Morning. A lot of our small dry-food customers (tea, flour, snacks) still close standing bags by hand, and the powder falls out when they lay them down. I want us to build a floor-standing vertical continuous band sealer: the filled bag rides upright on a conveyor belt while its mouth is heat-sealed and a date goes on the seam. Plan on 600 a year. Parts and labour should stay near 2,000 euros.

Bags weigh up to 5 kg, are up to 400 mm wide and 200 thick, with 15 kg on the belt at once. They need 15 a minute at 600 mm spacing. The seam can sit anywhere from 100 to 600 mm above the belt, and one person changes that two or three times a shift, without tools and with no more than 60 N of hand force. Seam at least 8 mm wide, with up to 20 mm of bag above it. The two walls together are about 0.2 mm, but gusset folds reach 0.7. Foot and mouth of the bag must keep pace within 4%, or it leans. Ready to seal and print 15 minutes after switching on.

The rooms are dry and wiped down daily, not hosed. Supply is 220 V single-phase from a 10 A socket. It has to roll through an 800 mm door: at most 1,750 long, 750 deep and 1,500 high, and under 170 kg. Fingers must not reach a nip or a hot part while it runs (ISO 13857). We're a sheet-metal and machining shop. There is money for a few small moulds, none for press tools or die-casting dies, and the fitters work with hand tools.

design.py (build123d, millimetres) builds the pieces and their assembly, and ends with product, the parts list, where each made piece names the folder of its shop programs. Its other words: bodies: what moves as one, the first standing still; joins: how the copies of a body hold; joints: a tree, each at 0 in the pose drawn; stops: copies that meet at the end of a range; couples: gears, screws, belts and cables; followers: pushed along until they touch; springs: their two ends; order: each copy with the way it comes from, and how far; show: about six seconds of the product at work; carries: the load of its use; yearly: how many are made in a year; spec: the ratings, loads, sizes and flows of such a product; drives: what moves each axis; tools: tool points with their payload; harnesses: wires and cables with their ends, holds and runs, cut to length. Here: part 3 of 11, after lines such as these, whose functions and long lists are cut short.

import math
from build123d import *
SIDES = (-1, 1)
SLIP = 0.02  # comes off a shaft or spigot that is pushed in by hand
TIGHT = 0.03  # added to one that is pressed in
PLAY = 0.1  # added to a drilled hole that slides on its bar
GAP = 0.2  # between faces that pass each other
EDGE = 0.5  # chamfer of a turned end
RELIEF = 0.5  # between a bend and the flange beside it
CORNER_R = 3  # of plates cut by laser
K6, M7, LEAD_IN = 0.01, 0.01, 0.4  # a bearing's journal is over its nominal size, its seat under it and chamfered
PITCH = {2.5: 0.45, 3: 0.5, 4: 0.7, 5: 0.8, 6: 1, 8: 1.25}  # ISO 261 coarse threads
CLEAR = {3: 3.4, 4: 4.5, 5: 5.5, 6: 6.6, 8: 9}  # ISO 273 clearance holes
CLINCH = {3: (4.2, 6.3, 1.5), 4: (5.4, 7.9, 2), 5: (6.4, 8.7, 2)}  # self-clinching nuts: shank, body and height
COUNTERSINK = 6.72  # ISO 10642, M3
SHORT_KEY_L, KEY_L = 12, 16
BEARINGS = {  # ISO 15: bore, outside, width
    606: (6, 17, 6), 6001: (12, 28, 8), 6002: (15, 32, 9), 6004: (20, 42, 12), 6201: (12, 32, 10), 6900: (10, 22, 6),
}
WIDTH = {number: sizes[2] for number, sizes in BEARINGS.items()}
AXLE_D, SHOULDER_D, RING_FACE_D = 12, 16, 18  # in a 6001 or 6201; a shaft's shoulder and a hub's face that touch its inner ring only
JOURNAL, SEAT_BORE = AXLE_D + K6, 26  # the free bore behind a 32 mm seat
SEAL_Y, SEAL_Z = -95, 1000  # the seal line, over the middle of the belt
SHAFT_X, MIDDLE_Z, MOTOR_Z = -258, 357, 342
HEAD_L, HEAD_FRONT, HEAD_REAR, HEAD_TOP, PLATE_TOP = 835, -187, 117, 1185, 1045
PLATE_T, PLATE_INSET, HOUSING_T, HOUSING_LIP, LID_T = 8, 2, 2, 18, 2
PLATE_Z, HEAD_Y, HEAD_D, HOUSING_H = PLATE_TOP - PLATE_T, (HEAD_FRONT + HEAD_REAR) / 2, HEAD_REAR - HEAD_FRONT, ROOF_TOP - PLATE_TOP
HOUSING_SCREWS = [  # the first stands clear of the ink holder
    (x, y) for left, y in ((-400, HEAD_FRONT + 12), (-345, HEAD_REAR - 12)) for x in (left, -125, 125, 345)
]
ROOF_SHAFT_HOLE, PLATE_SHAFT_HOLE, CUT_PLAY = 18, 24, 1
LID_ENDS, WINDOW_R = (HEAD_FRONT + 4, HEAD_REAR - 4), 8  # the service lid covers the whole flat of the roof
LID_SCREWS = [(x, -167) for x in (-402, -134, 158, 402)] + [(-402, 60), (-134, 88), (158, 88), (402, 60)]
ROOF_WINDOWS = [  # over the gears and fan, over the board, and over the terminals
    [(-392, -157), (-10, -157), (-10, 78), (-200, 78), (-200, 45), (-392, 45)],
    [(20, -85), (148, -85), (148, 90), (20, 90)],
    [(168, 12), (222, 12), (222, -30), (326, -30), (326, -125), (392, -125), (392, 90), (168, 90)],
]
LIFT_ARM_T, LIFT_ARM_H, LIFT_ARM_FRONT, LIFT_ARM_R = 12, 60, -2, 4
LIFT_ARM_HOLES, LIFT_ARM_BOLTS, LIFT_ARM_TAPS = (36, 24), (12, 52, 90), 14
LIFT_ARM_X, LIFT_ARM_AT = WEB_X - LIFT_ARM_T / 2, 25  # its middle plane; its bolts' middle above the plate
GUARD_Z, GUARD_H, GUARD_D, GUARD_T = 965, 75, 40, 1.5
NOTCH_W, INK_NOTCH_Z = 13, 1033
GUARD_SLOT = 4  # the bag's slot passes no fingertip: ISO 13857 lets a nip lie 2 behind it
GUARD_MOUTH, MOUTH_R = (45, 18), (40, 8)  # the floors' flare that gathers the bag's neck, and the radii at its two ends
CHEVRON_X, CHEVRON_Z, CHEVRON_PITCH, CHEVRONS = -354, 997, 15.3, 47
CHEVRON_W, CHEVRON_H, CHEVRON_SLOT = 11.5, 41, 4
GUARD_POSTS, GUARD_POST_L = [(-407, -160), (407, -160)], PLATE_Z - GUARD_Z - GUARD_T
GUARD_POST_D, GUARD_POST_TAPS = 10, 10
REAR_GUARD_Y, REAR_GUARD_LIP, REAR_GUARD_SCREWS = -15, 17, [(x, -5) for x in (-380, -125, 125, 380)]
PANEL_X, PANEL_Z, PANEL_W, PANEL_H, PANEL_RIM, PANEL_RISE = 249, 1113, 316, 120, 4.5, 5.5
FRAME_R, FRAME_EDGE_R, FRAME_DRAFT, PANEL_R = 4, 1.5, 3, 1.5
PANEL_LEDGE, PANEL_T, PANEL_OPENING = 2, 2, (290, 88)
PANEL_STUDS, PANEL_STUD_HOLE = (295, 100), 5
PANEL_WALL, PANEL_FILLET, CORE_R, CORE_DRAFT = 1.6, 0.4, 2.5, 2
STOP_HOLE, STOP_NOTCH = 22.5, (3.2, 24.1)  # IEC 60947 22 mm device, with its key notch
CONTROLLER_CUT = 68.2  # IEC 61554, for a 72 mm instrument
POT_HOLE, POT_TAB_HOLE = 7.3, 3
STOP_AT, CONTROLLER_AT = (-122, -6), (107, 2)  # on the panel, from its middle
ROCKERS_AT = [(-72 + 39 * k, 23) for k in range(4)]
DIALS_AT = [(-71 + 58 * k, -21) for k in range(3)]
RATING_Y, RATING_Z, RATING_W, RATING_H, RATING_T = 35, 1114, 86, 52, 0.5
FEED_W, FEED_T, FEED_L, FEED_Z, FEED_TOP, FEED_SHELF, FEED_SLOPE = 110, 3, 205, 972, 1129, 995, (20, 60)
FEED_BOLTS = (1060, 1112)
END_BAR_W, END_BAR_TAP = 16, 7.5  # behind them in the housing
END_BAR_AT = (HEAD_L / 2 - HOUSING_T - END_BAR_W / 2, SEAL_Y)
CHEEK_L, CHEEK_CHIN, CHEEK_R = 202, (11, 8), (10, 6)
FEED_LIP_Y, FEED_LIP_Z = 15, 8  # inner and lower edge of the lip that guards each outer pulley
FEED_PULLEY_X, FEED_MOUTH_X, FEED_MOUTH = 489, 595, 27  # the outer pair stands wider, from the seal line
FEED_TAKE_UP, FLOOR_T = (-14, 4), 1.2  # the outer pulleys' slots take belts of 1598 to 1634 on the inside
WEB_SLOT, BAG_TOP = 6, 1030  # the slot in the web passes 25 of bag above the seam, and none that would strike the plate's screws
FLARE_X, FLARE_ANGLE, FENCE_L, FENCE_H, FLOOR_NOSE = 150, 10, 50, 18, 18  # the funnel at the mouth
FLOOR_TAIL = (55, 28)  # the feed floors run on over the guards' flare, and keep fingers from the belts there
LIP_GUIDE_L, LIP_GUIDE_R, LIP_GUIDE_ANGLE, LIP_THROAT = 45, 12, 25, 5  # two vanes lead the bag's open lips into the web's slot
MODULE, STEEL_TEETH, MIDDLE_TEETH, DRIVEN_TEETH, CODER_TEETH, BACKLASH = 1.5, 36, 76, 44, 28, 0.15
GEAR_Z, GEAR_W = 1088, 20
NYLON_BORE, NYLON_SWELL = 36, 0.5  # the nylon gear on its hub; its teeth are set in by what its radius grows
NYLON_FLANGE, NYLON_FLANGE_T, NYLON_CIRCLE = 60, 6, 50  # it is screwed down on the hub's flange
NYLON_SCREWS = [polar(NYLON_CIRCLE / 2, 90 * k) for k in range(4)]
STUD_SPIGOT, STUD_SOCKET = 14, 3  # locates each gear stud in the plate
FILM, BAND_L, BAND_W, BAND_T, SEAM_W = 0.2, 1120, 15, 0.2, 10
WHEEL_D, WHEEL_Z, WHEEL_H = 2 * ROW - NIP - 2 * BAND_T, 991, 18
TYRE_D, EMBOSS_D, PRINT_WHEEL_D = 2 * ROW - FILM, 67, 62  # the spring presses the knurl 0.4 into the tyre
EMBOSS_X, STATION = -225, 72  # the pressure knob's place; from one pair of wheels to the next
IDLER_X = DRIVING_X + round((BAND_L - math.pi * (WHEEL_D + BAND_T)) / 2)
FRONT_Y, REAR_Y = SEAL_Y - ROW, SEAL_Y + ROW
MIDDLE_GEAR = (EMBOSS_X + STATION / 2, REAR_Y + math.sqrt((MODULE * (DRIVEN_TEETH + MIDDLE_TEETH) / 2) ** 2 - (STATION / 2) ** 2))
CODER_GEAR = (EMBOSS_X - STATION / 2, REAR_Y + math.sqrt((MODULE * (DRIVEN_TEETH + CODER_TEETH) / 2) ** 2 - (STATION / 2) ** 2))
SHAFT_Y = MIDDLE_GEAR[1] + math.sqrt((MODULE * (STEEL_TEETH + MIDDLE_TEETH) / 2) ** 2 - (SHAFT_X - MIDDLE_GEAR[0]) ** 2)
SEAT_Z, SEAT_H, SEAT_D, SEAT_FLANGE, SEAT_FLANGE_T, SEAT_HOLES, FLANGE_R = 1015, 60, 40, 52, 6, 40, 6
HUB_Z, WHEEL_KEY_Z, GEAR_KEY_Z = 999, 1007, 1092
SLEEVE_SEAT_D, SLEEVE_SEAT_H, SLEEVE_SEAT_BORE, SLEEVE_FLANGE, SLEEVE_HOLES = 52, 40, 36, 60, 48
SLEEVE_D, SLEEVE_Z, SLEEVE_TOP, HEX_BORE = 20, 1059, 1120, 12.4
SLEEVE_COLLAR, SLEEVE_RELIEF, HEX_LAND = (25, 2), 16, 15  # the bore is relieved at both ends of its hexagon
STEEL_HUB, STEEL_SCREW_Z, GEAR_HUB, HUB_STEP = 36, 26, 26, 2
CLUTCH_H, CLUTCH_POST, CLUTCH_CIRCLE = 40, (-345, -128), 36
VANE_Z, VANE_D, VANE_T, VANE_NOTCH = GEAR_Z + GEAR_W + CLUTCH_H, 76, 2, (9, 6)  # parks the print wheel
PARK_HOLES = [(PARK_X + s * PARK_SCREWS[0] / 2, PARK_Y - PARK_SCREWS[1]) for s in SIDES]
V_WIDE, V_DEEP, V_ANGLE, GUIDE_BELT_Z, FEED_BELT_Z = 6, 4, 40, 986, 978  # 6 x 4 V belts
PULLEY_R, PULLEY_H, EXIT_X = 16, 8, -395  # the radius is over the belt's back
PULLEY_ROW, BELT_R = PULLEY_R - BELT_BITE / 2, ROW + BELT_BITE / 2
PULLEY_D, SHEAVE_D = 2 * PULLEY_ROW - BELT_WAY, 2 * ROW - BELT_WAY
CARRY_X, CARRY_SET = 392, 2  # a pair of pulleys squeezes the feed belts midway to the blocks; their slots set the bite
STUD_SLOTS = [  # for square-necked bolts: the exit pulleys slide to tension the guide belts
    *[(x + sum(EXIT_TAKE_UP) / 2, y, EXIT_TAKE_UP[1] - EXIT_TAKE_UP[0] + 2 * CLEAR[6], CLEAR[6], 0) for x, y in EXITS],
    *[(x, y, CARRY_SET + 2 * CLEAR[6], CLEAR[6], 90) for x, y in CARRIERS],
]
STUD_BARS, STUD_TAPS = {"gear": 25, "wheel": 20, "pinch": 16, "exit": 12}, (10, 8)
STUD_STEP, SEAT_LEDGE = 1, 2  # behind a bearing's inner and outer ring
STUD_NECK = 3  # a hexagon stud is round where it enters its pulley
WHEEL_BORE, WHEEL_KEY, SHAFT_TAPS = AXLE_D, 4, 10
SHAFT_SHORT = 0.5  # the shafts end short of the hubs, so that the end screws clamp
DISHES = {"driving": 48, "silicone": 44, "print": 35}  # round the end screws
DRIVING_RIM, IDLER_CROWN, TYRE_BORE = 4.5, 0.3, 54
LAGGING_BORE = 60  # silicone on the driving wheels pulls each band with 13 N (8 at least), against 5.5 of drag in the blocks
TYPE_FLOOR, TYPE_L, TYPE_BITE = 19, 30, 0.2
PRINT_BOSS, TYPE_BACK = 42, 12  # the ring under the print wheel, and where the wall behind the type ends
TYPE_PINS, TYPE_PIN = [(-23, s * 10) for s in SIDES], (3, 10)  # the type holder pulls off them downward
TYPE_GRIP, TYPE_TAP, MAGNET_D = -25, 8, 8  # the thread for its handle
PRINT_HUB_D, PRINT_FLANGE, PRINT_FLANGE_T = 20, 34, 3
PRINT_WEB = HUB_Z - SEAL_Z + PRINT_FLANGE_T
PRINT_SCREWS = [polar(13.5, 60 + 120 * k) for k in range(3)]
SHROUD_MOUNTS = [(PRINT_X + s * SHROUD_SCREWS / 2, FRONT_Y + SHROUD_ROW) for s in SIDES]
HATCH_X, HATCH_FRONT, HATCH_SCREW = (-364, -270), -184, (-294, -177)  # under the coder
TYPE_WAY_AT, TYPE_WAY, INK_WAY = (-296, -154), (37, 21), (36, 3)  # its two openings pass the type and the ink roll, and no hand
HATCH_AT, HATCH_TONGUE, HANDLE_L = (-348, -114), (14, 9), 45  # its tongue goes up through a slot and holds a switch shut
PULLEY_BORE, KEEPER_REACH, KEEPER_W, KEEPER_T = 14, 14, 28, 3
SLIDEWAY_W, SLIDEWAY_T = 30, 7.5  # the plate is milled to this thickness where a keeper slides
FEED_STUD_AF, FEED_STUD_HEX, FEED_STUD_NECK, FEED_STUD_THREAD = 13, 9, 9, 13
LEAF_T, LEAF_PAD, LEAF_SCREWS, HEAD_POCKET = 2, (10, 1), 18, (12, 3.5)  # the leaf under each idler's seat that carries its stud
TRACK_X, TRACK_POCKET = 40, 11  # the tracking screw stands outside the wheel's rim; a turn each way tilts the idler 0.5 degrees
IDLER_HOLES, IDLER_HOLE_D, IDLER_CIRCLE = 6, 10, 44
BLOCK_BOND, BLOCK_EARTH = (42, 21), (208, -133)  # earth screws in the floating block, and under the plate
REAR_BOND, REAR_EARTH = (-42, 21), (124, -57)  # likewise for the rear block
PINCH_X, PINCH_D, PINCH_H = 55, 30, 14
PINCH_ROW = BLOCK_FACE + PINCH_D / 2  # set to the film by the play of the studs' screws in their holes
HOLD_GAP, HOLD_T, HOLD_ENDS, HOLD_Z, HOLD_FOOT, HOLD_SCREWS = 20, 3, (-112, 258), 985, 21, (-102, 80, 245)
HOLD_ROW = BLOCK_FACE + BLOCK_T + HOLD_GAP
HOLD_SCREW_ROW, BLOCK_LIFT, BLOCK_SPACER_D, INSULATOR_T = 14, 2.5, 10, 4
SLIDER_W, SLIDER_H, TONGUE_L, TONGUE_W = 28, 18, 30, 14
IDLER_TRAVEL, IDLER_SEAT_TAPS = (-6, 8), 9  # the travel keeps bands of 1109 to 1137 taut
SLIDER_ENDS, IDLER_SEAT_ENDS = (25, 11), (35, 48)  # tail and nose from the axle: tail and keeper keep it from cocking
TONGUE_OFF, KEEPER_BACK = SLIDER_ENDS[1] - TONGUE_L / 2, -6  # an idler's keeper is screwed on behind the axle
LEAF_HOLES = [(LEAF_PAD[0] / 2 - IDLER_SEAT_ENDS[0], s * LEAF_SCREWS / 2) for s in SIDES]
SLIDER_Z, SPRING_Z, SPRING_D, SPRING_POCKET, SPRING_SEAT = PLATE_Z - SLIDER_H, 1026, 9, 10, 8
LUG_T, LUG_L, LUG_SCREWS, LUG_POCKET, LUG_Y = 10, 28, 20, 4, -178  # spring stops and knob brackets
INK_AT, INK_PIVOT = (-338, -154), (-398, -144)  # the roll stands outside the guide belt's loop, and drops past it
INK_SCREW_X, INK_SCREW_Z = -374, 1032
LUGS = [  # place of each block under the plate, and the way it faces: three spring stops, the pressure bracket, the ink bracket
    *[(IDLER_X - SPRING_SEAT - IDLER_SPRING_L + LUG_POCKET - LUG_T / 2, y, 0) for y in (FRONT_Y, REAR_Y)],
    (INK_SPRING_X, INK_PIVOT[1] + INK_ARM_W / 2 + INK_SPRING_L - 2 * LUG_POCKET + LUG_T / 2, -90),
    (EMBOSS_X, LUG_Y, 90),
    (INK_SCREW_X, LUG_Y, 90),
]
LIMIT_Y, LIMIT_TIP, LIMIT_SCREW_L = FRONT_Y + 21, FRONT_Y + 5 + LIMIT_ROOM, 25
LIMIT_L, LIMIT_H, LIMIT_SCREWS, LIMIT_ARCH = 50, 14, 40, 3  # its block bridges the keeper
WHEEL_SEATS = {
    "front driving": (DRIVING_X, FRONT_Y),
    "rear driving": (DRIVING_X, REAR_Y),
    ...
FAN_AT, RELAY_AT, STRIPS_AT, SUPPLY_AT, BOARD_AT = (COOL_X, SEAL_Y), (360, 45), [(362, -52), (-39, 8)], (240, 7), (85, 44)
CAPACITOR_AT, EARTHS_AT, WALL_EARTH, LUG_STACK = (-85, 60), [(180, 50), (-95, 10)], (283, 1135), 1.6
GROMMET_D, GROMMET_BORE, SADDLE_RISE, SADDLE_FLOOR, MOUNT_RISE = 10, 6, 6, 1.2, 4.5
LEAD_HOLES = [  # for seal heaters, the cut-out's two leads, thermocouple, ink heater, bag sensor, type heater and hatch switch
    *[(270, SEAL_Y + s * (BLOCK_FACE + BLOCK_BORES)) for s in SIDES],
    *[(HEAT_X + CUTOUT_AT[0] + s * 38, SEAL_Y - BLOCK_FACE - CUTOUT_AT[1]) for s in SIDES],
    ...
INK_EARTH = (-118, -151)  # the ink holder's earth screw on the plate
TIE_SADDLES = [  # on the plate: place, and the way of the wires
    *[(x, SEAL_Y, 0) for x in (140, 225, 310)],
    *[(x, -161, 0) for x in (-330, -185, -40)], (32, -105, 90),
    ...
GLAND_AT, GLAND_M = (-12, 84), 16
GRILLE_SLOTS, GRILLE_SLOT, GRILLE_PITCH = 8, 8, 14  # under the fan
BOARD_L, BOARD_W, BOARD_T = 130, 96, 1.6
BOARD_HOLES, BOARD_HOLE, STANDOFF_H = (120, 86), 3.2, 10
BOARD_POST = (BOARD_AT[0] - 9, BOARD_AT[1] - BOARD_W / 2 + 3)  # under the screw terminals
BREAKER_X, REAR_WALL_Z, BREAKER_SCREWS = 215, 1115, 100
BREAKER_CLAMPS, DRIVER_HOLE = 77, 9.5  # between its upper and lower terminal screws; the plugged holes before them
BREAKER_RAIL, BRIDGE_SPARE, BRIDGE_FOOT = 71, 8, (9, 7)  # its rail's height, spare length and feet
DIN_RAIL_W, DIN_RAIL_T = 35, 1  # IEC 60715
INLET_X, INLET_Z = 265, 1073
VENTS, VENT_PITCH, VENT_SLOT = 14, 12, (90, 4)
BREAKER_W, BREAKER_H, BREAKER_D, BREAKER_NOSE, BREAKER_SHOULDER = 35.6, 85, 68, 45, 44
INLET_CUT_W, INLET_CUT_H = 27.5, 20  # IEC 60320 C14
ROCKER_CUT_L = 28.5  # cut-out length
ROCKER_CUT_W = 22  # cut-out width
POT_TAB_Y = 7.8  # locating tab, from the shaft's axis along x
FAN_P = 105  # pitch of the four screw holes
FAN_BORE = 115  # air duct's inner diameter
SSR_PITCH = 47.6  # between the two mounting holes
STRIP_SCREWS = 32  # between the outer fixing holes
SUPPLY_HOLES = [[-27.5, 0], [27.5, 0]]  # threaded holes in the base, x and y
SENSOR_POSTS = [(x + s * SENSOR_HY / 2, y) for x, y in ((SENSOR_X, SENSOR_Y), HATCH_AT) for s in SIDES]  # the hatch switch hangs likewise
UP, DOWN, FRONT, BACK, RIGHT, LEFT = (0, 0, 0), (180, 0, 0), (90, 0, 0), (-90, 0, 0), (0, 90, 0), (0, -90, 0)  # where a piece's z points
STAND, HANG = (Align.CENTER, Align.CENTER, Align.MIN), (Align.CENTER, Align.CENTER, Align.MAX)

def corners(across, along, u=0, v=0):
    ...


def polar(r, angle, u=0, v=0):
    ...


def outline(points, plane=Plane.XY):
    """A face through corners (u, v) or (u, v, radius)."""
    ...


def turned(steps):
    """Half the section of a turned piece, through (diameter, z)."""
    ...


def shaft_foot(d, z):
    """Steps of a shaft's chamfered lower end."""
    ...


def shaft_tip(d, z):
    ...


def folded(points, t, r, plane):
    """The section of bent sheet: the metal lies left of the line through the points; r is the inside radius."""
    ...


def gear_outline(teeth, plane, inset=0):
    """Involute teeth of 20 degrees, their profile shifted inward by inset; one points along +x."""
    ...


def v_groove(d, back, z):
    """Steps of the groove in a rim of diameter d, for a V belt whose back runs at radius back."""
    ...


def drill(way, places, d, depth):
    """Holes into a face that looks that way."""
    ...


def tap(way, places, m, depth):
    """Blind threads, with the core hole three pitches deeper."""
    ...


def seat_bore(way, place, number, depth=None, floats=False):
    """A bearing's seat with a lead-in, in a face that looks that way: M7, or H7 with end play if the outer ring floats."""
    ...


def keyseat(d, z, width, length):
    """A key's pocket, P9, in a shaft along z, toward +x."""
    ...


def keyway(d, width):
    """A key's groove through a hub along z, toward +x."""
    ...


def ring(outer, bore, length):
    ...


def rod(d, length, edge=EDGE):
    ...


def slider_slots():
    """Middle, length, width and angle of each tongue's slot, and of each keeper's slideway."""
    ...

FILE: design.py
def make_mounting_plate():
    """Its underside is z = 0; x and y are the machine's."""
    holes = {
        2.5: [(x + s * STRIP_SCREWS / 2, y) for x, y in STRIPS_AT for s in SIDES],
        3: corners(*BOARD_HOLES, *BOARD_AT) + [BOARD_POST] + SENSOR_POSTS + [(x, y) for x, y, _ in TIE_SADDLES],
        CLEAR[3]: [(SUPPLY_AT[0] + x, SUPPLY_AT[1] + y) for x, y in SUPPLY_HOLES],
        4: [p for x, y in WHEEL_SEATS.values() for p in corners(SEAT_HOLES, SEAT_HOLES, x, y)] + corners(FAN_P, FAN_P, *FAN_AT)
        + REAR_GUARD_SCREWS + EARTHS_AT + [BLOCK_EARTH, REAR_EARTH, INK_EARTH] + PARK_HOLES
        + [(EMBOSS_X + s * LIMIT_SCREWS / 2, LIMIT_Y) for s in SIDES]
        + [(RELAY_AT[0], RELAY_AT[1] + s * SSR_PITCH / 2) for s in SIDES]
        + [polar(LUG_SCREWS / 2, way + s * 90, x, y) for x, y, way in LUGS for s in SIDES],
        CLEAR[4]: HOUSING_SCREWS + GUARD_POSTS + [CLUTCH_POST],
        5: corners(SLEEVE_HOLES, SLEEVE_HOLES, SHAFT_X, SHAFT_Y)
        + [(x, SEAL_Y + s * (HOLD_ROW + HOLD_SCREW_ROW)) for x in HOLD_SCREWS for s in SIDES],
        CLEAR[5]: [END_BAR_AT] + SHROUD_MOUNTS,
        CLEAR[6]: [(s * LIFT_ARM_X, y) for s in SIDES for y in LIFT_ARM_BOLTS] + [MIDDLE_GEAR, CODER_GEAR, (PINCH_X, SEAL_Y + PINCH_ROW)],
        6: [INK_PIVOT],
        8: [CAPACITOR_AT],
        GROMMET_D: LEAD_HOLES,
        GLAND_M: [GLAND_AT],
        PLATE_SHAFT_HOLE: [(SHAFT_X, SHAFT_Y)],
        SEAT_D: list(WHEEL_SEATS.values()),
    }
    slots, slideways = slider_slots()
    with BuildPart() as plate:
        with BuildSketch():
            with Locations((0, HEAD_Y)):
                RectangleRounded(HEAD_L - 2 * PLATE_INSET, HEAD_D - 2 * PLATE_INSET, CORNER_R)
            for d, places in holes.items():
                with Locations(*places):
                    Circle(d / 2, mode=Mode.SUBTRACT)
            for off in [(k - (GRILLE_SLOTS - 1) / 2) * GRILLE_PITCH for k in range(GRILLE_SLOTS)]:
                with Locations((FAN_AT[0] + off, FAN_AT[1])):
                    SlotCenterToCenter(round(math.sqrt((FAN_BORE - GRILLE_SLOT) ** 2 - 4 * off**2)), GRILLE_SLOT, rotation=90,
                                       mode=Mode.SUBTRACT)
            for x, y, length, width, angle in slots + STUD_SLOTS:
                with Locations((x, y)):
                    SlotOverall(length, width, rotation=angle, mode=Mode.SUBTRACT)
        extrude(amount=PLATE_T)
        with BuildSketch(Plane.XY.offset(SLIDEWAY_T)):
            for x, y, length, width, angle in slideways:
                with Locations((x, y)):
                    SlotOverall(length, width, rotation=angle)
        extrude(amount=PLATE_T, mode=Mode.SUBTRACT)
        drill(UP, [(x, y, PLATE_T) for x, y in (MIDDLE_GEAR, CODER_GEAR)], STUD_SPIGOT, STUD_SOCKET)
    return plate.part


def make_housing():
    """Front, top and rear wall in one sheet; z = 0 is its underside, x and y are the machine's."""
    with BuildPart() as housing:
        section = [(HEAD_REAR - HOUSING_LIP, 0), (HEAD_REAR, 0), (HEAD_REAR, HOUSING_H), (HEAD_FRONT, HOUSING_H), (HEAD_FRONT, 0),
                   (HEAD_FRONT + HOUSING_LIP, 0)]
        extrude(folded(section, HOUSING_T, HOUSING_T, Plane.YZ), HEAD_L / 2, both=True)
        with BuildSketch(Plane.XZ.offset(-HEAD_FRONT)):
            with Locations((PANEL_X, PANEL_Z - PLATE_TOP)):
                RectangleRounded(*PANEL_OPENING, CORNER_R)
                with GridLocations(*PANEL_STUDS, 2, 2):
                    Circle(CLEAR[3] / 2)
        extrude(amount=-HOUSING_T, mode=Mode.SUBTRACT)
        with BuildSketch(Plane.XZ.offset(-HEAD_REAR)):  # rear wall: breaker, earth stud, inlet and vents
            with Locations((BREAKER_X, REAR_WALL_Z - PLATE_TOP)):
                Rectangle(BREAKER_W + CUT_PLAY, BREAKER_NOSE + CUT_PLAY)
                with GridLocations(BREAKER_SCREWS, 0, 2, 1):
                    Circle(CLEAR[4] / 2)
                with GridLocations(BREAKER_W / 2, BREAKER_CLAMPS, 2, 2):  # a screwdriver reaches the breaker's terminals here
                    Circle(DRIVER_HOLE / 2)
            with Locations((WALL_EARTH[0], WALL_EARTH[1] - PLATE_TOP)):
                Circle(CLEAR[4] / 2)
            with Locations((INLET_X, INLET_Z - PLATE_TOP)):
                RectangleRounded(INLET_CUT_W, INLET_CUT_H, 1)
            with Locations((0, REAR_WALL_Z - PLATE_TOP)):
                with GridLocations(VENT_PITCH, 0, VENTS, 1):
                    SlotOverall(*VENT_SLOT, rotation=90)
        extrude(amount=HOUSING_T, mode=Mode.SUBTRACT)
        with Locations(*[(s * LIFT_ARM_X, HEAD_REAR, 0) for s in SIDES]):  # the carriage arms enter here
            Box(LIFT_ARM_T + 2 * CUT_PLAY, 2 * (HOUSING_LIP + CUT_PLAY), LIFT_ARM_H + CUT_PLAY, align=STAND, mode=Mode.SUBTRACT)
        drill(UP, [(SHAFT_X, SHAFT_Y, HOUSING_H)], ROOF_SHAFT_HOLE, HOUSING_T)
        for window in ROOF_WINDOWS:
            extrude(outline([(x, y, WINDOW_R) for x, y in window], Plane.XY.offset(HOUSING_H)), -HOUSING_T, mode=Mode.SUBTRACT)
        drill(UP, [(x, y, HOUSING_H) for x, y in LID_SCREWS], CLINCH[3][0], HOUSING_T)
        drill(DOWN, [(x, y, 0) for x, y in HOUSING_SCREWS], CLINCH[4][0], HOUSING_T)
        drill(DOWN, [(x, y, 0) for x, y in SHROUD_MOUNTS], NOTCH_W, HOUSING_T)  # the lip clears the shroud's screws
    return housing.part


def make_service_lid():
    """Its slot lets it come off with the vertical shaft in place"""
    with BuildPart() as lid:
        with BuildSketch():
            with Locations((0, sum(LID_ENDS) / 2)):
                RectangleRounded(HEAD_L, LID_ENDS[1] - LID_ENDS[0], CORNER_R)
            with Locations((SHAFT_X, LID_ENDS[1])):
                SlotCenterToCenter(2 * (LID_ENDS[1] - SHAFT_Y), ROOF_SHAFT_HOLE, rotation=90, mode=Mode.SUBTRACT)
        extrude(amount=LID_T)
        with Locations(*[(x, y, LID_T) for x, y in LID_SCREWS]):
            CounterSinkHole(CLEAR[3] / 2, COUNTERSINK / 2, counter_sink_angle=90)
    return lid.part


def housing_end(bolts):
    """Welded flush into the housing's end; its middle is the origin, y is up."""
    with BuildPart() as end:
        with BuildSketch():
            RectangleRounded(HEAD_D - 2 * HOUSING_T, HOUSING_H - 2 * HOUSING_T, HOUSING_T)
            with Locations((0, -HOUSING_T)):
                Rectangle(HEAD_D - 2 * HOUSING_LIP, HOUSING_H - 2 * HOUSING_T)
            for place in bolts:
                with Locations(place):
                    Circle(CLEAR[6] / 2, mode=Mode.SUBTRACT)
        extrude(amount=HOUSING_T)
    return end.part


def make_left_end():
    return housing_end([])


def make_right_end():
    return housing_end([(SEAL_Y - HEAD_Y, z - PLATE_TOP - HOUSING_H / 2) for z in FEED_BOLTS])


def make_end_bar():
    """Welded inside the right end and screwed to the plate, which is z = 0; the feed guide is bolted to it."""
    with BuildPart() as bar:
        Box(END_BAR_W, END_BAR_W, HOUSING_H - HOUSING_T - RELIEF, align=STAND)
        drill(RIGHT, [(END_BAR_W / 2, 0, z - PLATE_TOP) for z in FEED_BOLTS], 6, END_BAR_W)
        tap(DOWN, [(0, 0, 0)], 5, END_BAR_TAP)
    return bar.part


def make_rating_plate():
    with BuildPart() as plate:
        with BuildSketch():
            RectangleRounded(RATING_W, RATING_H, CORNER_R)
        extrude(amount=RATING_T)
    return plate.part


def guard_mouth(edge, way):
    """What the flare takes off a floor whose edge lies at y = edge, and whose metal lies that way from it."""
    (length, depth), end = GUARD_MOUTH, HEAD_L / 2 - 2 * GUARD_T - RELIEF
    line = [(end - 2 * length, 0), (end - length, 0, MOUTH_R[0]), (end, depth, MOUTH_R[1]), (end, 2 * depth), (end + RELIEF, 2 * depth),
            (end + RELIEF, -RELIEF), (end - 2 * length, -RELIEF)]
    return outline([(x, edge + way * y, *r) for x, y, *r in line][::-way])


def key_slot(y):
    """Passes a hexagon key up to a tracking screw while the band runs, and no finger."""
    with BuildSketch() as slot:
        with Locations((IDLER_X + TRACK_X + sum(IDLER_TRAVEL) / 2, y)):
            SlotCenterToCenter(IDLER_TRAVEL[1] - IDLER_TRAVEL[0], GUARD_SLOT)
    return slot.sketch


def make_front_guard():
    """Its face is y = 0, its underside z = 0. The left end closes up to the bag's slot, the right one up to the feed guide."""
    w, bend, floor = HEAD_L / 2, 2 * GUARD_T + RELIEF, SEAL_Y - GUARD_SLOT / 2 - HEAD_FRONT
    with BuildPart() as guard:
        extrude(folded([(-w, floor), (-w, 0), (w, 0), (w, GUARD_D)], GUARD_T, GUARD_T, Plane.XY.offset(bend)), GUARD_H - bend)
        extrude(folded([(0, GUARD_H / 2), (0, 0), (floor, 0)], GUARD_T, GUARD_T, Plane.YZ), w - bend, both=True)
        for cut in (guard_mouth(floor, -1), key_slot(FRONT_Y - HEAD_FRONT)):
            extrude(cut, GUARD_T, mode=Mode.SUBTRACT)
        with BuildSketch(Plane((0, -HEAD_FRONT, 0))):  # for the type, the ink roll and the hatch's tongue
            with Locations(TYPE_WAY_AT):
                RectangleRounded(*TYPE_WAY, CORNER_R)
            with Locations(INK_AT):
                SlotCenterToCenter(INK_WAY[1], INK_WAY[0], rotation=90)
            with Locations((HATCH_AT[0], HATCH_AT[1] - GUARD_T / 2)):
                Rectangle(HATCH_TONGUE[0] + CUT_PLAY, GUARD_SLOT)
        extrude(amount=GUARD_T, mode=Mode.SUBTRACT)
        drill(DOWN, [(HATCH_SCREW[0], HATCH_SCREW[1] - HEAD_FRONT, 0)], CLINCH[5][0], GUARD_T)
        with BuildSketch(mode=Mode.PRIVATE) as chevron:
            for s in SIDES:
                SlotCenterPoint((CHEVRON_W / 2, s * CHEVRON_H / 4), (0, 0), CHEVRON_SLOT)
        with BuildSketch(Plane.XZ):
            with Locations(*[(CHEVRON_X + k * CHEVRON_PITCH, CHEVRON_Z - GUARD_Z) for k in range(CHEVRONS)]):
                add(chevron.sketch)
            for x, z in ((EMBOSS_X, SPRING_Z), (INK_SCREW_X, INK_NOTCH_Z)):  # notches for the two knobs
                with Locations((x, GUARD_H)):
                    SlotCenterToCenter(2 * (GUARD_Z + GUARD_H - z), NOTCH_W, rotation=90)
        extrude(amount=-GUARD_T, mode=Mode.SUBTRACT)
        drill(DOWN, [(x, y - HEAD_FRONT, 0) for x, y in GUARD_POSTS], CLEAR[4], GUARD_T)
    return guard.part

def make_coder_hatch():
    """Lies under the front guard's floor, which is z = 0; its tongue stands on the z axis, under the switch"""
    (left, right), front, (wide, high) = [x - HATCH_AT[0] for x in HATCH_X], HATCH_FRONT - HATCH_AT[1], HATCH_TONGUE
    rear = -2 * GUARD_T
    with BuildPart() as hatch:
        extrude(outline([(x, y, CORNER_R) for x, y in ((left, front), (right, front), (right, rear), (left, rear))]), -GUARD_T)
        extrude(folded([(front / 2, -GUARD_T), (GUARD_T / 2, -GUARD_T), (GUARD_T / 2, high)], GUARD_T, GUARD_T, Plane.YZ), wide / 2,
                both=True)
        drill(UP, [(HATCH_SCREW[0] - HATCH_AT[0], HATCH_SCREW[1] - HATCH_AT[1], 0)], CLEAR[5], GUARD_T)
    return hatch.part


def make_rear_guard():
    """Its front face is y = 0, its underside z = 0; its ends close as the front guard's do"""
    w, top, bend = HEAD_L / 2, PLATE_Z - GUARD_Z, 2 * GUARD_T + RELIEF
    floor, cheek = [SEAL_Y + gap / 2 - REAR_GUARD_Y for gap in (GUARD_SLOT, FEED_W)]
    with BuildPart() as guard:
        extrude(folded([(w, cheek), (w, GUARD_T), (-w, GUARD_T), (-w, floor)], GUARD_T, GUARD_T, Plane.XY.offset(bend)), top - 2 * bend)
        extrude(folded([(REAR_GUARD_LIP, top), (0, top), (0, top / 2)], GUARD_T, GUARD_T, Plane.YZ), w - bend, both=True)
        extrude(folded([(0, top / 2), (0, GUARD_T), (floor, GUARD_T)], GUARD_T, GUARD_T, Plane.YZ), w - bend, both=True)
        for cut in (guard_mouth(floor, 1), key_slot(REAR_Y - REAR_GUARD_Y)):
            extrude(cut, GUARD_T, mode=Mode.SUBTRACT)
        drill(UP, [(x, y - REAR_GUARD_Y, top) for x, y in REAR_GUARD_SCREWS], CLEAR[4], GUARD_T)
    return guard.part


def make_guard_post():
    with BuildPart() as post:
        add(rod(GUARD_POST_D, GUARD_POST_L))
        tap(DOWN, [(0, 0, 0)], 4, GUARD_POST_TAPS)
        tap(UP, [(0, 0, GUARD_POST_L)], 4, GUARD_POST_TAPS)
    return post.part


def panel_frame_core():
    """The groove that hollows the frame's rim from behind."""
    with BuildPart() as groove:
        for inset, taper, mode in ((PANEL_WALL, CORE_DRAFT, Mode.ADD), (PANEL_RIM - PANEL_WALL, -CORE_DRAFT, Mode.SUBTRACT)):
            with BuildSketch():
                RectangleRounded(PANEL_W - 2 * inset, PANEL_H - 2 * inset, CORE_R)
            extrude(amount=PANEL_RISE - PANEL_WALL, taper=taper, mode=mode)
        fillet(groove.edges().group_by(Axis.Z)[-1], PANEL_FILLET)
    return groove.part


def make_panel_frame():
    with BuildPart() as frame:
        with BuildSketch():
            RectangleRounded(PANEL_W, PANEL_H, FRAME_R)
        extrude(amount=PANEL_RISE, taper=FRAME_DRAFT)
        fillet(frame.edges().group_by(Axis.Z)[-1], FRAME_EDGE_R)
        with BuildSketch(Plane.XY.offset(PANEL_LEDGE)):
            RectangleRounded(PANEL_W - 2 * PANEL_RIM, PANEL_H - 2 * PANEL_RIM, PANEL_R)
        extrude(amount=PANEL_RISE, taper=-CORE_DRAFT, mode=Mode.SUBTRACT)
        fillet(frame.edges(Select.LAST).group_by(Axis.Z)[0], PANEL_FILLET)
        with BuildSketch():
            RectangleRounded(*PANEL_OPENING, CORNER_R)
            with GridLocations(*PANEL_STUDS, 2, 2):
                Circle(PANEL_STUD_HOLE / 2)
        extrude(amount=PANEL_LEDGE, mode=Mode.SUBTRACT)
        add(panel_frame_core(), mode=Mode.SUBTRACT)
    return frame.part


def make_control_panel():
    with BuildPart() as panel:
        with BuildSketch():
            RectangleRounded(*[size - 2 * (PANEL_RIM + PANEL_FILLET) - GAP for size in (PANEL_W, PANEL_H)], PANEL_R)
            with Locations(STOP_AT):
                Circle(STOP_HOLE / 2, mode=Mode.SUBTRACT)
                Rectangle(STOP_NOTCH[0], STOP_NOTCH[1] - STOP_HOLE / 2, align=(Align.CENTER, Align.MIN), mode=Mode.SUBTRACT)
            with Locations(CONTROLLER_AT):
                Rectangle(CONTROLLER_CUT, CONTROLLER_CUT, mode=Mode.SUBTRACT)
            with Locations(*ROCKERS_AT):
                Rectangle(ROCKER_CUT_W, ROCKER_CUT_L + GAP, mode=Mode.SUBTRACT)
            with Locations(*DIALS_AT):
                Circle(POT_HOLE / 2, mode=Mode.SUBTRACT)
                with Locations((POT_TAB_Y, 0)):
                    Circle(POT_TAB_HOLE / 2, mode=Mode.SUBTRACT)
        extrude(amount=PANEL_T)
    return panel.part


FEED_PULLEYS = [(x, SEAL_Y + s * off) for s in SIDES for x, off in ((FEED_PULLEY_X, PULLEY_ROW), (FEED_MOUTH_X, FEED_MOUTH))]


def feed_flare():
    """Where the bag's slot widens to the mouth."""
    slot = GUARD_SLOT / 2
    return outline([(FLARE_X, slot), (FEED_L, slot), (FEED_L, slot + (FEED_L - FLARE_X) * math.tan(math.radians(FLARE_ANGLE)))])


def feed_holes(d):
    """For one belt's two pulleys; the outer one slides to tension it."""
    with BuildSketch() as holes:
        with Locations((FEED_PULLEY_X - HEAD_L / 2, PULLEY_ROW)):
            Circle(d / 2)
        with Locations((FEED_MOUTH_X + sum(FEED_TAKE_UP) / 2 - HEAD_L / 2, FEED_MOUTH)):
            SlotCenterToCenter(FEED_TAKE_UP[1] - FEED_TAKE_UP[0], d)
    return holes.sketch


def make_feed_bracket():
    """A web on the housing's end at x = 0, and two cheeks whose arms fold over the feed belts and down before the outer pulleys;
    z = 0 is its underside."""
    w, top, shelf, bend, slot = FEED_W / 2, FEED_TOP - FEED_Z, FEED_SHELF - FEED_Z, 2 * FEED_T, GUARD_SLOT / 2
    cheek = [(bend + CUT_PLAY, 0), (CHEEK_L - CHEEK_CHIN[0], 0, CHEEK_R[0]), (CHEEK_L, CHEEK_CHIN[1], CHEEK_R[1]), (CHEEK_L, shelf - bend),
             (FEED_SLOPE[1], shelf - bend), (FEED_SLOPE[0], top, CORNER_R), (bend + CUT_PLAY, top)]
    arm, nose, lip = FEED_SLOPE[1] + 2 * CUT_PLAY, CHEEK_L - bend - CUT_PLAY, w - bend - RELIEF
    with BuildPart() as bracket:
        extrude(folded([(bend + FEED_T, w), (0, w), (0, 0)], FEED_T, FEED_T, Plane.XY.offset(shelf + bend)), top - shelf - bend)
        extrude(folded([(0, shelf + bend), (0, shelf - FEED_T), (arm - CUT_PLAY, shelf - FEED_T)], FEED_T, FEED_T,
                       Plane.XZ.offset(-WEB_SLOT / 2)), WEB_SLOT / 2 + bend + CUT_PLAY - w)
        with BuildSketch(Plane.YZ):
            with Locations((0, shelf)):
                SlotOverall(2 * (BAG_TOP - FEED_SHELF), WEB_SLOT, rotation=90)
        extrude(amount=FEED_T, mode=Mode.SUBTRACT)
        extrude(outline(cheek, Plane.XZ.offset(-w)), FEED_T)
        with BuildPart():
            extrude(folded([(w, shelf - bend - 1), (w, shelf), (slot, shelf)], FEED_T, FEED_T, Plane.YZ.offset(arm)), nose - arm)
            extrude(feed_flare(), shelf, mode=Mode.SUBTRACT)
            extrude(feed_holes(CLEAR[8]), shelf, mode=Mode.SUBTRACT)
        extrude(folded([(CHEEK_L, FEED_LIP_Z), (CHEEK_L, shelf), (nose, shelf)], FEED_T, FEED_T, Plane.XZ.offset(-lip)), lip - FEED_LIP_Y)
        mirror(about=Plane.XZ)
        drill(LEFT, [(0, 0, z - FEED_Z) for z in FEED_BOLTS], CLEAR[6], FEED_T)
    return bracket.part


def make_lip_guide():
    """Stands on the feed bracket's shelf, with its root at the web's slot; x runs along it, and y up."""
    height = BAG_TOP - FEED_SHELF
    with BuildPart() as vane:
        extrude(outline([(0, FEED_T), (FEED_T, 0), (LIP_GUIDE_L, 0), (LIP_GUIDE_L, height, LIP_GUIDE_R), (0, height)]), GUARD_T / 2,
                both=True)
    return vane.part


def make_rear_feed_floor():
    """Hangs under one feed belt, on its pulleys' screws. Its fence leads the bag in, and keeps fingers from where the belts meet."""
    slot, side, bend = GUARD_SLOT / 2, FEED_W / 2 - FEED_T - RELIEF, 2 * FLOOR_T
    tip = polar(FENCE_L, FLARE_ANGLE, FLARE_X, slot)
    nose = tip[0] - (side - tip[1]) * math.tan(math.radians(FLARE_ANGLE))
    fence = Plane((FLARE_X, slot), polar(1, FLARE_ANGLE + 90), polar(1, FLARE_ANGLE))
    tail = [(0, side), (0, FLOOR_TAIL[1]), (-FLOOR_TAIL[0], FLOOR_TAIL[1]), (-FLOOR_TAIL[0], slot)]
    with BuildPart() as floor:
        extrude(outline([(FLARE_X, slot), tip, (nose, side, FLOOR_NOSE), *[(x, y, 2) for x, y in tail]]), FLOOR_T)
        with BuildSketch():
            with Locations((CARRY_X - HEAD_L / 2, PULLEY_ROW)):
                SlotCenterToCenter(CARRY_SET, CLEAR[3] + PLAY, rotation=90)
        extrude(amount=FLOOR_T, mode=Mode.SUBTRACT)
        with Locations(fence.offset(-bend)):  # room for the bend, and its relief
            Box(2 * (bend + FLOOR_T), 2 * FLOOR_T, FENCE_L + 2 * bend, align=STAND, mode=Mode.SUBTRACT)
        extrude(folded([(0, FENCE_H), (0, 0), (2 * bend, 0)], FLOOR_T, FLOOR_T, fence), FENCE_L)
        extrude(feed_holes(CLEAR[3]), FLOOR_T, mode=Mode.SUBTRACT)
    return floor.part


def make_front_feed_floor():
    with BuildPart() as floor:
        mirror(make_rear_feed_floor(), Plane.XZ)
    return floor.part


def make_breaker_rail():
    """A strip that bridges the rear wall, which is z = 0"""
    w, heel, toe = BREAKER_W / 2 + BRIDGE_SPARE, BREAKER_SCREWS / 2 - BRIDGE_FOOT[0], BREAKER_SCREWS / 2 + BRIDGE_FOOT[1]
    line = [(-toe, 0), (-heel, 0), (-w, BREAKER_RAIL), (w, BREAKER_RAIL), (heel, 0), (toe, 0)]
    with BuildPart() as rail:
        extrude(folded(line, DIN_RAIL_T, DIN_RAIL_T, Plane.XZ), DIN_RAIL_W / 2, both=True)
        drill(DOWN, [(s * BREAKER_SCREWS / 2, 0, 0) for s in SIDES], CLEAR[4], DIN_RAIL_T)
    return rail.part


def make_control_board():
    with BuildPart() as board:
        Box(BOARD_L, BOARD_W, BOARD_T, align=STAND)
        drill(DOWN, [(x, y, 0) for x, y in corners(*BOARD_HOLES)], BOARD_HOLE, BOARD_T)
    return board.part


# ---------------------------------------------------------------- head: gears, shafts and wheels


def make_bearing_seat():
    """Two 6201 bearings, of which the upper one locates the shaft; the square flange lies under the plate."""
    flange = PLATE_Z - SEAT_FLANGE_T - SEAT_Z
    with BuildPart() as seat:
        add(rod(SEAT_D - SLIP, SEAT_H, 1))
        with BuildSketch(Plane.XY.offset(flange)):
            RectangleRounded(SEAT_FLANGE, SEAT_FLANGE, FLANGE_R)
        extrude(amount=SEAT_FLANGE_T)
        drill(DOWN, [(0, 0, 0)], SEAT_BORE, SEAT_H)
        seat_bore(DOWN, (0, 0, 0), 6201, floats=True)
        seat_bore(UP, (0, 0, SEAT_H), 6201)
        drill(DOWN, [(x, y, flange) for x, y in corners(SEAT_HOLES, SEAT_HOLES)], CLEAR[4], SEAT_FLANGE_T)
    return seat.part


def make_sleeve_seat():
    """Two 6004 bearings; it stands on the plate."""
    with BuildPart() as seat:
        with BuildSketch():
            RectangleRounded(SLEEVE_FLANGE, SLEEVE_FLANGE, FLANGE_R)
        extrude(amount=SEAT_FLANGE_T)
        Cylinder(SLEEVE_SEAT_D / 2, SLEEVE_SEAT_H, align=STAND)
        drill(DOWN, [(0, 0, 0)], SLEEVE_SEAT_BORE, SLEEVE_SEAT_H)
        seat_bore(DOWN, (0, 0, 0), 6004, SLEEVE_Z + WIDTH[6004] - PLATE_TOP)
        seat_bore(UP, (0, 0, SLEEVE_SEAT_H), 6004)
        drill(DOWN, [(x, y, 0) for x, y in corners(SLEEVE_HOLES, SLEEVE_HOLES)], CLEAR[5], SEAT_FLANGE_T)
    return seat.part


def make_drive_sleeve():
    """The vertical shaft slides through its short hexagon, and may lean 1.4 degrees there: 2 off the bevel unit at the lowest lift."""
    top, journal, middle = SLEEVE_TOP - SLEEVE_Z, PLATE_TOP + SLEEVE_SEAT_H - SLEEVE_Z, GEAR_Z + GEAR_W / 2 - SLEEVE_Z
    collar, thick = SLEEVE_COLLAR
    seats = [(SLEEVE_D + K6, 0), (SLEEVE_D + K6, journal - EDGE), (SLEEVE_D - SLIP, journal)]
    with BuildPart() as sleeve:
        revolve(turned([(0, -thick), (collar, -thick), (collar, 0)] + seats + shaft_tip(SLEEVE_D - SLIP, top)), Axis.Z)
        drill(DOWN, [(0, 0, -thick)], SLEEVE_RELIEF, thick + middle - HEX_LAND / 2)
        drill(UP, [(0, 0, top)], SLEEVE_RELIEF, top - middle - HEX_LAND / 2)
        with BuildSketch():
            RegularPolygon(HEX_BORE / 2, 6, major_radius=False, rotation=30)
        extrude(amount=top, mode=Mode.SUBTRACT)
        keyseat(SLEEVE_D, middle, WHEEL_KEY, SHORT_KEY_L)
    return sleeve.part


def make_steel_gear():
    top = SLEEVE_TOP - GEAR_Z
    with BuildPart() as gear:
        extrude(gear_outline(STEEL_TEETH, Plane.XY), GEAR_W)
        Cylinder(STEEL_HUB / 2, top, align=STAND)
        Cylinder(GEAR_HUB / 2, GEAR_Z - PLATE_TOP - SLEEVE_SEAT_H, align=HANG)
        Hole(SLEEVE_D / 2)
        keyway(SLEEVE_D, WHEEL_KEY)
        drill(BACK, [(0, STEEL_HUB / 2, STEEL_SCREW_Z)], 5, STEEL_HUB / 2)
    return gear.part


def make_driven_gear():
    low = SEAT_Z + SEAT_H - GEAR_Z
    with BuildPart() as gear:
        extrude(gear_outline(DRIVEN_TEETH, Plane.XY), GEAR_W)
        revolve(turned([(0, low), (RING_FACE_D, low), (RING_FACE_D, low + HUB_STEP), (GEAR_HUB, low + HUB_STEP), (GEAR_HUB, 0), (0, 0)]),
                Axis.Z)
        Hole(WHEEL_BORE / 2)
        keyway(WHEEL_BORE, WHEEL_KEY)
    return gear.part


def make_clutch_gear():
    with BuildPart() as gear:
        extrude(gear_outline(DRIVEN_TEETH, Plane.XY), GEAR_W)
        Hole(10)  # H7, on the clutch's input hub
        with PolarLocations(CLUTCH_CIRCLE / 2, 3):
            Hole(CLEAR[4] / 2)
    return gear.part


def bearing_bore(number, height):
    """A bore with a bearing in each end, in a piece from z = 0 to height."""
    drill(DOWN, [(0, 0, 0)], BEARINGS[number][1] - 2 * SEAT_LEDGE, height)
    seat_bore(DOWN, (0, 0, 0), number)
    seat_bore(UP, (0, 0, height), number)


def make_gear_hub():
    """Centres the nylon gear, which lies on its flange at z = 0."""
    low, d = -NYLON_FLANGE_T, NYLON_BORE - SLIP
    with BuildPart() as hub:
        revolve(turned([*shaft_foot(NYLON_FLANGE, low), (NYLON_FLANGE, 0), (d, 0), *shaft_tip(d, GEAR_W)]), Axis.Z)
        Hole(BEARINGS[6001][1] / 2 - SEAT_LEDGE)
        seat_bore(DOWN, (0, 0, low), 6001, WIDTH[6001] - low)
        seat_bore(UP, (0, 0, GEAR_W), 6001)
        drill(UP, [(x, y, 0) for x, y in NYLON_SCREWS], 4, NYLON_FLANGE_T)
    return hub.part


def make_intermediate_gear():
    with BuildPart() as gear:
        extrude(gear_outline(MIDDLE_TEETH, Plane.XY, NYLON_SWELL), GEAR_W)
        Hole(NYLON_BORE / 2)
        drill(DOWN, [(x, y, 0) for x, y in NYLON_SCREWS], CLEAR[4], GEAR_W)
    return gear.part


def make_coder_gear():
    with BuildPart() as gear:
        extrude(gear_outline(CODER_TEETH, Plane.XY), GEAR_W)
        bearing_bore(6001, GEAR_W)
    return gear.part


def stud(number, d, reach, width, end, flats=False):
    """A fixed axle from round or hexagon bar: its foot, tapped M6, is z = 0, and the bearings begin at reach. The screw in its end clamps
    a single bearing, but leaves a pair end play, since that would be squeezed through its balls."""
    bore, outside, single = BEARINGS[number]
    shoulder, tip = round(bore + 0.3 * (outside - bore)), reach + width + (PLAY if width > single else -GAP)
    with BuildPart() as piece:
        if flats:
            extrude(hexagon(d), reach - STUD_NECK)
        else:
            Cylinder(d / 2, reach - STUD_STEP, align=STAND)
        revolve(turned([(0, 0), (shoulder, 0), (shoulder, reach), (bore, reach), (bore, tip - LEAD_IN), (bore - 2 * LEAD_IN, tip),
                        (0, tip)]), Axis.Z)
        tap(DOWN, [(0, 0, 0)], 6, STUD_TAPS[0])
        tap(UP, [(0, 0, tip)], end, STUD_TAPS[1])
    return piece.part


def make_gear_stud():
    """A spigot under its foot sets the gears' centres."""
    with BuildPart() as piece:
        add(stud(6001, STUD_BARS["gear"], GEAR_Z - PLATE_TOP, GEAR_W, 5))
        low, d = EDGE - STUD_SOCKET, STUD_SPIGOT - SLIP
        revolve(turned([(6, 0), (6, low), *shaft_foot(d, low)[1:], (d, 0)]), Axis.Z)
    return piece.part


def make_wheel_stud():
    return stud(6001, STUD_BARS["wheel"], SLIDER_Z - WHEEL_Z - WHEEL_H, WHEEL_H, 5)


def make_idler_stud():
    return stud(6001, STUD_BARS["wheel"], SLIDER_Z - LEAF_PAD[1] - LEAF_T - WHEEL_Z - WHEEL_H, WHEEL_H, 5)


def make_tracking_leaf():
    """Clamped at its tail, with the idler's stud at the origin. A spring holds its tip on the tracking screw's head, which bends it
    to set the idler parallel to the driving wheel."""
    tail, nose = IDLER_SEAT_ENDS
    with BuildPart() as leaf:
        with BuildSketch():
            with Locations(((nose - tail) / 2, 0)):
                RectangleRounded(tail + nose, SLIDER_W, CORNER_R)
        extrude(amount=LEAF_T)
        drill(DOWN, [(0, 0, 0)], CLEAR[6], LEAF_T)
        drill(DOWN, [(x, y, 0) for x, y in [*LEAF_HOLES, (TRACK_X, 0)]], CLEAR[4], LEAF_T)
    return leaf.part


def make_front_pinch_stud():
    return stud(6900, STUD_BARS["pinch"], SLIDER_Z - SEAL_Z - PINCH_H / 2, PINCH_H, 4)


def make_rear_pinch_stud():
    return stud(6900, STUD_BARS["pinch"], PLATE_Z - SEAL_Z - PINCH_H / 2, PINCH_H, 4)


def pulley_stud(belt_z):
    """It is the nut of a square-necked bolt in the plate's slot, so a spanner frees and clamps it from below."""
    return stud(606, STUD_BARS["exit"], PLATE_Z - belt_z + PULLEY_H / 2 - WIDTH[606], WIDTH[606], 3, flats=True)


def make_exit_stud():
    return pulley_stud(GUIDE_BELT_Z)


def make_carrier_stud():
    return pulley_stud(FEED_BELT_Z)


def make_feed_stud():
    """Its collar bears under the feed bracket's shelf at z = 0; the M8 end takes a dome nut."""
    (bore, _, width), m = BEARINGS[606], 8
    tip = FEED_SHELF - FEED_T - FEED_BELT_Z + PULLEY_H / 2 - GAP
    reach = tip + GAP - width
    end = [(0, -FEED_STUD_THREAD), (m - 1.2 * PITCH[m], -FEED_STUD_THREAD), (m, 0.8 * PITCH[m] - FEED_STUD_THREAD), (m, 0)]
    journal = [(FEED_STUD_NECK, 0), (FEED_STUD_NECK, reach), (bore, reach), (bore, tip - LEAD_IN), (bore - 2 * LEAD_IN, tip), (0, tip)]
    with BuildPart() as piece:
        with BuildSketch():
            RegularPolygon(FEED_STUD_AF / 2, 6, major_radius=False)
        extrude(amount=FEED_STUD_HEX)
        revolve(turned(end + journal), Axis.Z)
        tap(UP, [(0, 0, tip)], 3, STUD_TAPS[1])
    return piece.part


def wheel_shaft(top, key_z):
    """Its lower bearing's underside is z = 0; both ends are keyed and tapped."""
    low, high, d = HUB_Z + SHAFT_SHORT - SEAT_Z, top - SHAFT_SHORT - SEAT_Z, AXLE_D - SLIP
    lower = [(d, 0), (JOURNAL, EDGE), (JOURNAL, WIDTH[6201]), (SHOULDER_D, WIDTH[6201])]
    upper = [(size, SEAT_H - z) for size, z in lower[::-1]]
    with BuildPart() as shaft:
        revolve(turned(shaft_foot(d, low) + lower + upper + shaft_tip(d, high)), Axis.Z)
        keyseat(AXLE_D, WHEEL_KEY_Z - SEAT_Z, WHEEL_KEY, SHORT_KEY_L)
        keyseat(AXLE_D, key_z - SEAT_Z, WHEEL_KEY, KEY_L)
        tap(DOWN, [(0, 0, low)], 5, SHAFT_TAPS)
        tap(UP, [(0, 0, high)], 5, SHAFT_TAPS)
    return shaft.part


def make_wheel_shaft():
    return wheel_shaft(GEAR_Z + GEAR_W, GEAR_KEY_Z)


def make_print_shaft():
    return wheel_shaft(VANE_Z + VANE_T, GEAR_KEY_Z + CLUTCH_H)


def keyed_wheel(rim, recess):
    """A wheel under a bearing seat, dished from below for its end screw; rim runs upward, and the seal line is z = 0."""
    hub, top = HUB_Z - SEAL_Z, SEAT_Z - SEAL_Z
    dish = [(WHEEL_BORE, hub), (recess, hub, 1), (recess, rim[0][1])]
    boss = [(RING_FACE_D, rim[-1][1]), (RING_FACE_D, top), (WHEEL_BORE, top)]
    with BuildPart() as wheel:
        revolve(turned(dish + rim + boss), Axis.Z)
        keyway(WHEEL_BORE, WHEEL_KEY)
    return wheel.part


def make_driving_wheel():
    """Drives the band, and below it the guide belt and the feed belt, which stand proud of their shallow grooves."""
    grooves = v_groove(SHEAVE_D, BELT_R, FEED_BELT_Z - SEAL_Z) + v_groove(SHEAVE_D, BELT_R, GUIDE_BELT_Z - SEAL_Z)
    bed = [(SHEAVE_D, -WHEEL_H / 2), (LAGGING_BORE, -WHEEL_H / 2), (LAGGING_BORE, WHEEL_H / 2)]
    return keyed_wheel([(SHEAVE_D, FEED_BELT_Z - DRIVING_RIM - SEAL_Z), *grooves, *bed], DISHES["driving"])


def make_wheel_lagging():
    return ring(WHEEL_D, LAGGING_BORE, WHEEL_H)


def make_silicone_hub():
    return keyed_wheel([(TYRE_BORE, -WHEEL_H / 2), (TYRE_BORE, WHEEL_H / 2)], DISHES["silicone"])


def make_silicone_tyre():
    return ring(TYRE_D, TYRE_BORE, WHEEL_H)


def make_print_hub():
    """Keeps the print wheel's heat from the shaft; the seal line is z = 0."""
    hub, top = HUB_Z - SEAL_Z, SEAT_Z - SEAL_Z
    flange = [(WHEEL_BORE, hub), (PRINT_FLANGE, hub), (PRINT_FLANGE, hub + PRINT_FLANGE_T), (PRINT_HUB_D - PLAY / 2, hub + PRINT_FLANGE_T)]
    with BuildPart() as piece:
        revolve(turned(flange + [(PRINT_HUB_D - PLAY / 2, top - 1), (RING_FACE_D, top), (WHEEL_BORE, top)]), Axis.Z)
        keyway(WHEEL_BORE, WHEEL_KEY)
        drill(DOWN, [(x, y, hub) for x, y in PRINT_SCREWS], CLEAR[3], PRINT_FLANGE_T)
    return piece.part


def print_wheel_blank():
    top, under = WHEEL_H / 2, SEAM_W / 2
    with BuildPart() as blank:
        revolve(turned([(PRINT_HUB_D, PRINT_WEB), (DISHES["print"], PRINT_WEB), (DISHES["print"], -under), (PRINT_BOSS, -under),
                        (PRINT_BOSS, under), (PRINT_WHEEL_D, under), (PRINT_WHEEL_D, top), (PRINT_HUB_D, top)]), Axis.Z)
    return blank.part


def make_print_wheel():
    """A light disc that warms quickly. The type holder goes up under it toward -x, against a wall and onto two dowels and a magnet."""
    top, under = WHEEL_H / 2, SEAM_W / 2
    with BuildPart() as wheel:
        add(print_wheel_blank())
        for x, z, side in ((-TYPE_FLOOR, under, Align.MAX), (-TYPE_BACK, PRINT_WEB, Align.MIN)):
            with Locations((x, 0, z)):
                Box(PRINT_WHEEL_D, PRINT_WHEEL_D, WHEEL_H, align=(side, Align.CENTER, Align.MAX), mode=Mode.SUBTRACT)
        drill(UP, [(x, y, top) for x, y in PRINT_SCREWS], 3, top - PRINT_WEB)
        drill(UP, [(x, y, top) for x, y in TYPE_PINS], TYPE_PIN[0] - TIGHT, top - under)  # reamed
        drill(UP, [(TYPE_GRIP, 0, top)], MAGNET_D, top - under)  # H7
    return wheel.part


def free_wheel(d, height, number):
    with BuildPart() as wheel:
        add(rod(d, height))
        bearing_bore(number, height)
    return wheel.part


def make_idler_wheel():
    """Crowned, to centre the band. The holes keep the rim's heat from the bearings."""
    half = [(0, 0), (WHEEL_D - IDLER_CROWN - 2 * EDGE, 0), (WHEEL_D - IDLER_CROWN, EDGE), (WHEEL_D, WHEEL_H / 3)]
    with BuildPart() as wheel:
        revolve(turned(half + [(d, WHEEL_H - z) for d, z in half[::-1]]), Axis.Z)
        bearing_bore(6001, WHEEL_H)
        with PolarLocations(IDLER_CIRCLE / 2, IDLER_HOLES):
            Hole(IDLER_HOLE_D / 2)
    return wheel.part


def make_embossing_roller():
    """Its rim is knurled."""
    return free_wheel(EMBOSS_D, WHEEL_H, 6001)


def make_pinch_roller():
    return free_wheel(PINCH_D, PINCH_H, 6900)


def make_guide_pulley():
    """The belt's middle is z = 0; a 606 bearing is pressed in from below."""
    d, h = PULLEY_D, PULLEY_H / 2
    with BuildPart() as pulley:
        revolve(turned([(PULLEY_BORE, -h), (d, -h), *v_groove(d, PULLEY_R, 0), (d, h), (PULLEY_BORE, h)]), Axis.Z)
        seat_bore(DOWN, (0, 0, -h), 606)
    return pulley.part


def sliding_seat(tail, nose):
    """Slides along x under the plate, which is z = 0, with its tongue in the plate's slot; its spring pushes toward +x."""
    with BuildPart() as seat:
        with Locations((-tail, 0, 0)):
            Box(tail + nose, SLIDER_W, SLIDER_H, align=(Align.MIN, Align.CENTER, Align.MAX))
        with BuildSketch():
            with Locations((TONGUE_OFF, 0)):
                SlotOverall(TONGUE_L - PLAY, TONGUE_W - PLAY)
        extrude(amount=SLIDEWAY_T + PLAY)
        drill(LEFT, [(-tail, 0, SPRING_Z - PLATE_Z)], SPRING_POCKET, tail - SPRING_SEAT)
    return seat.part


def make_slide_seat():
    with BuildPart() as seat:
        add(sliding_seat(*SLIDER_ENDS))
        Hole(CLEAR[6] / 2)
    return seat.part
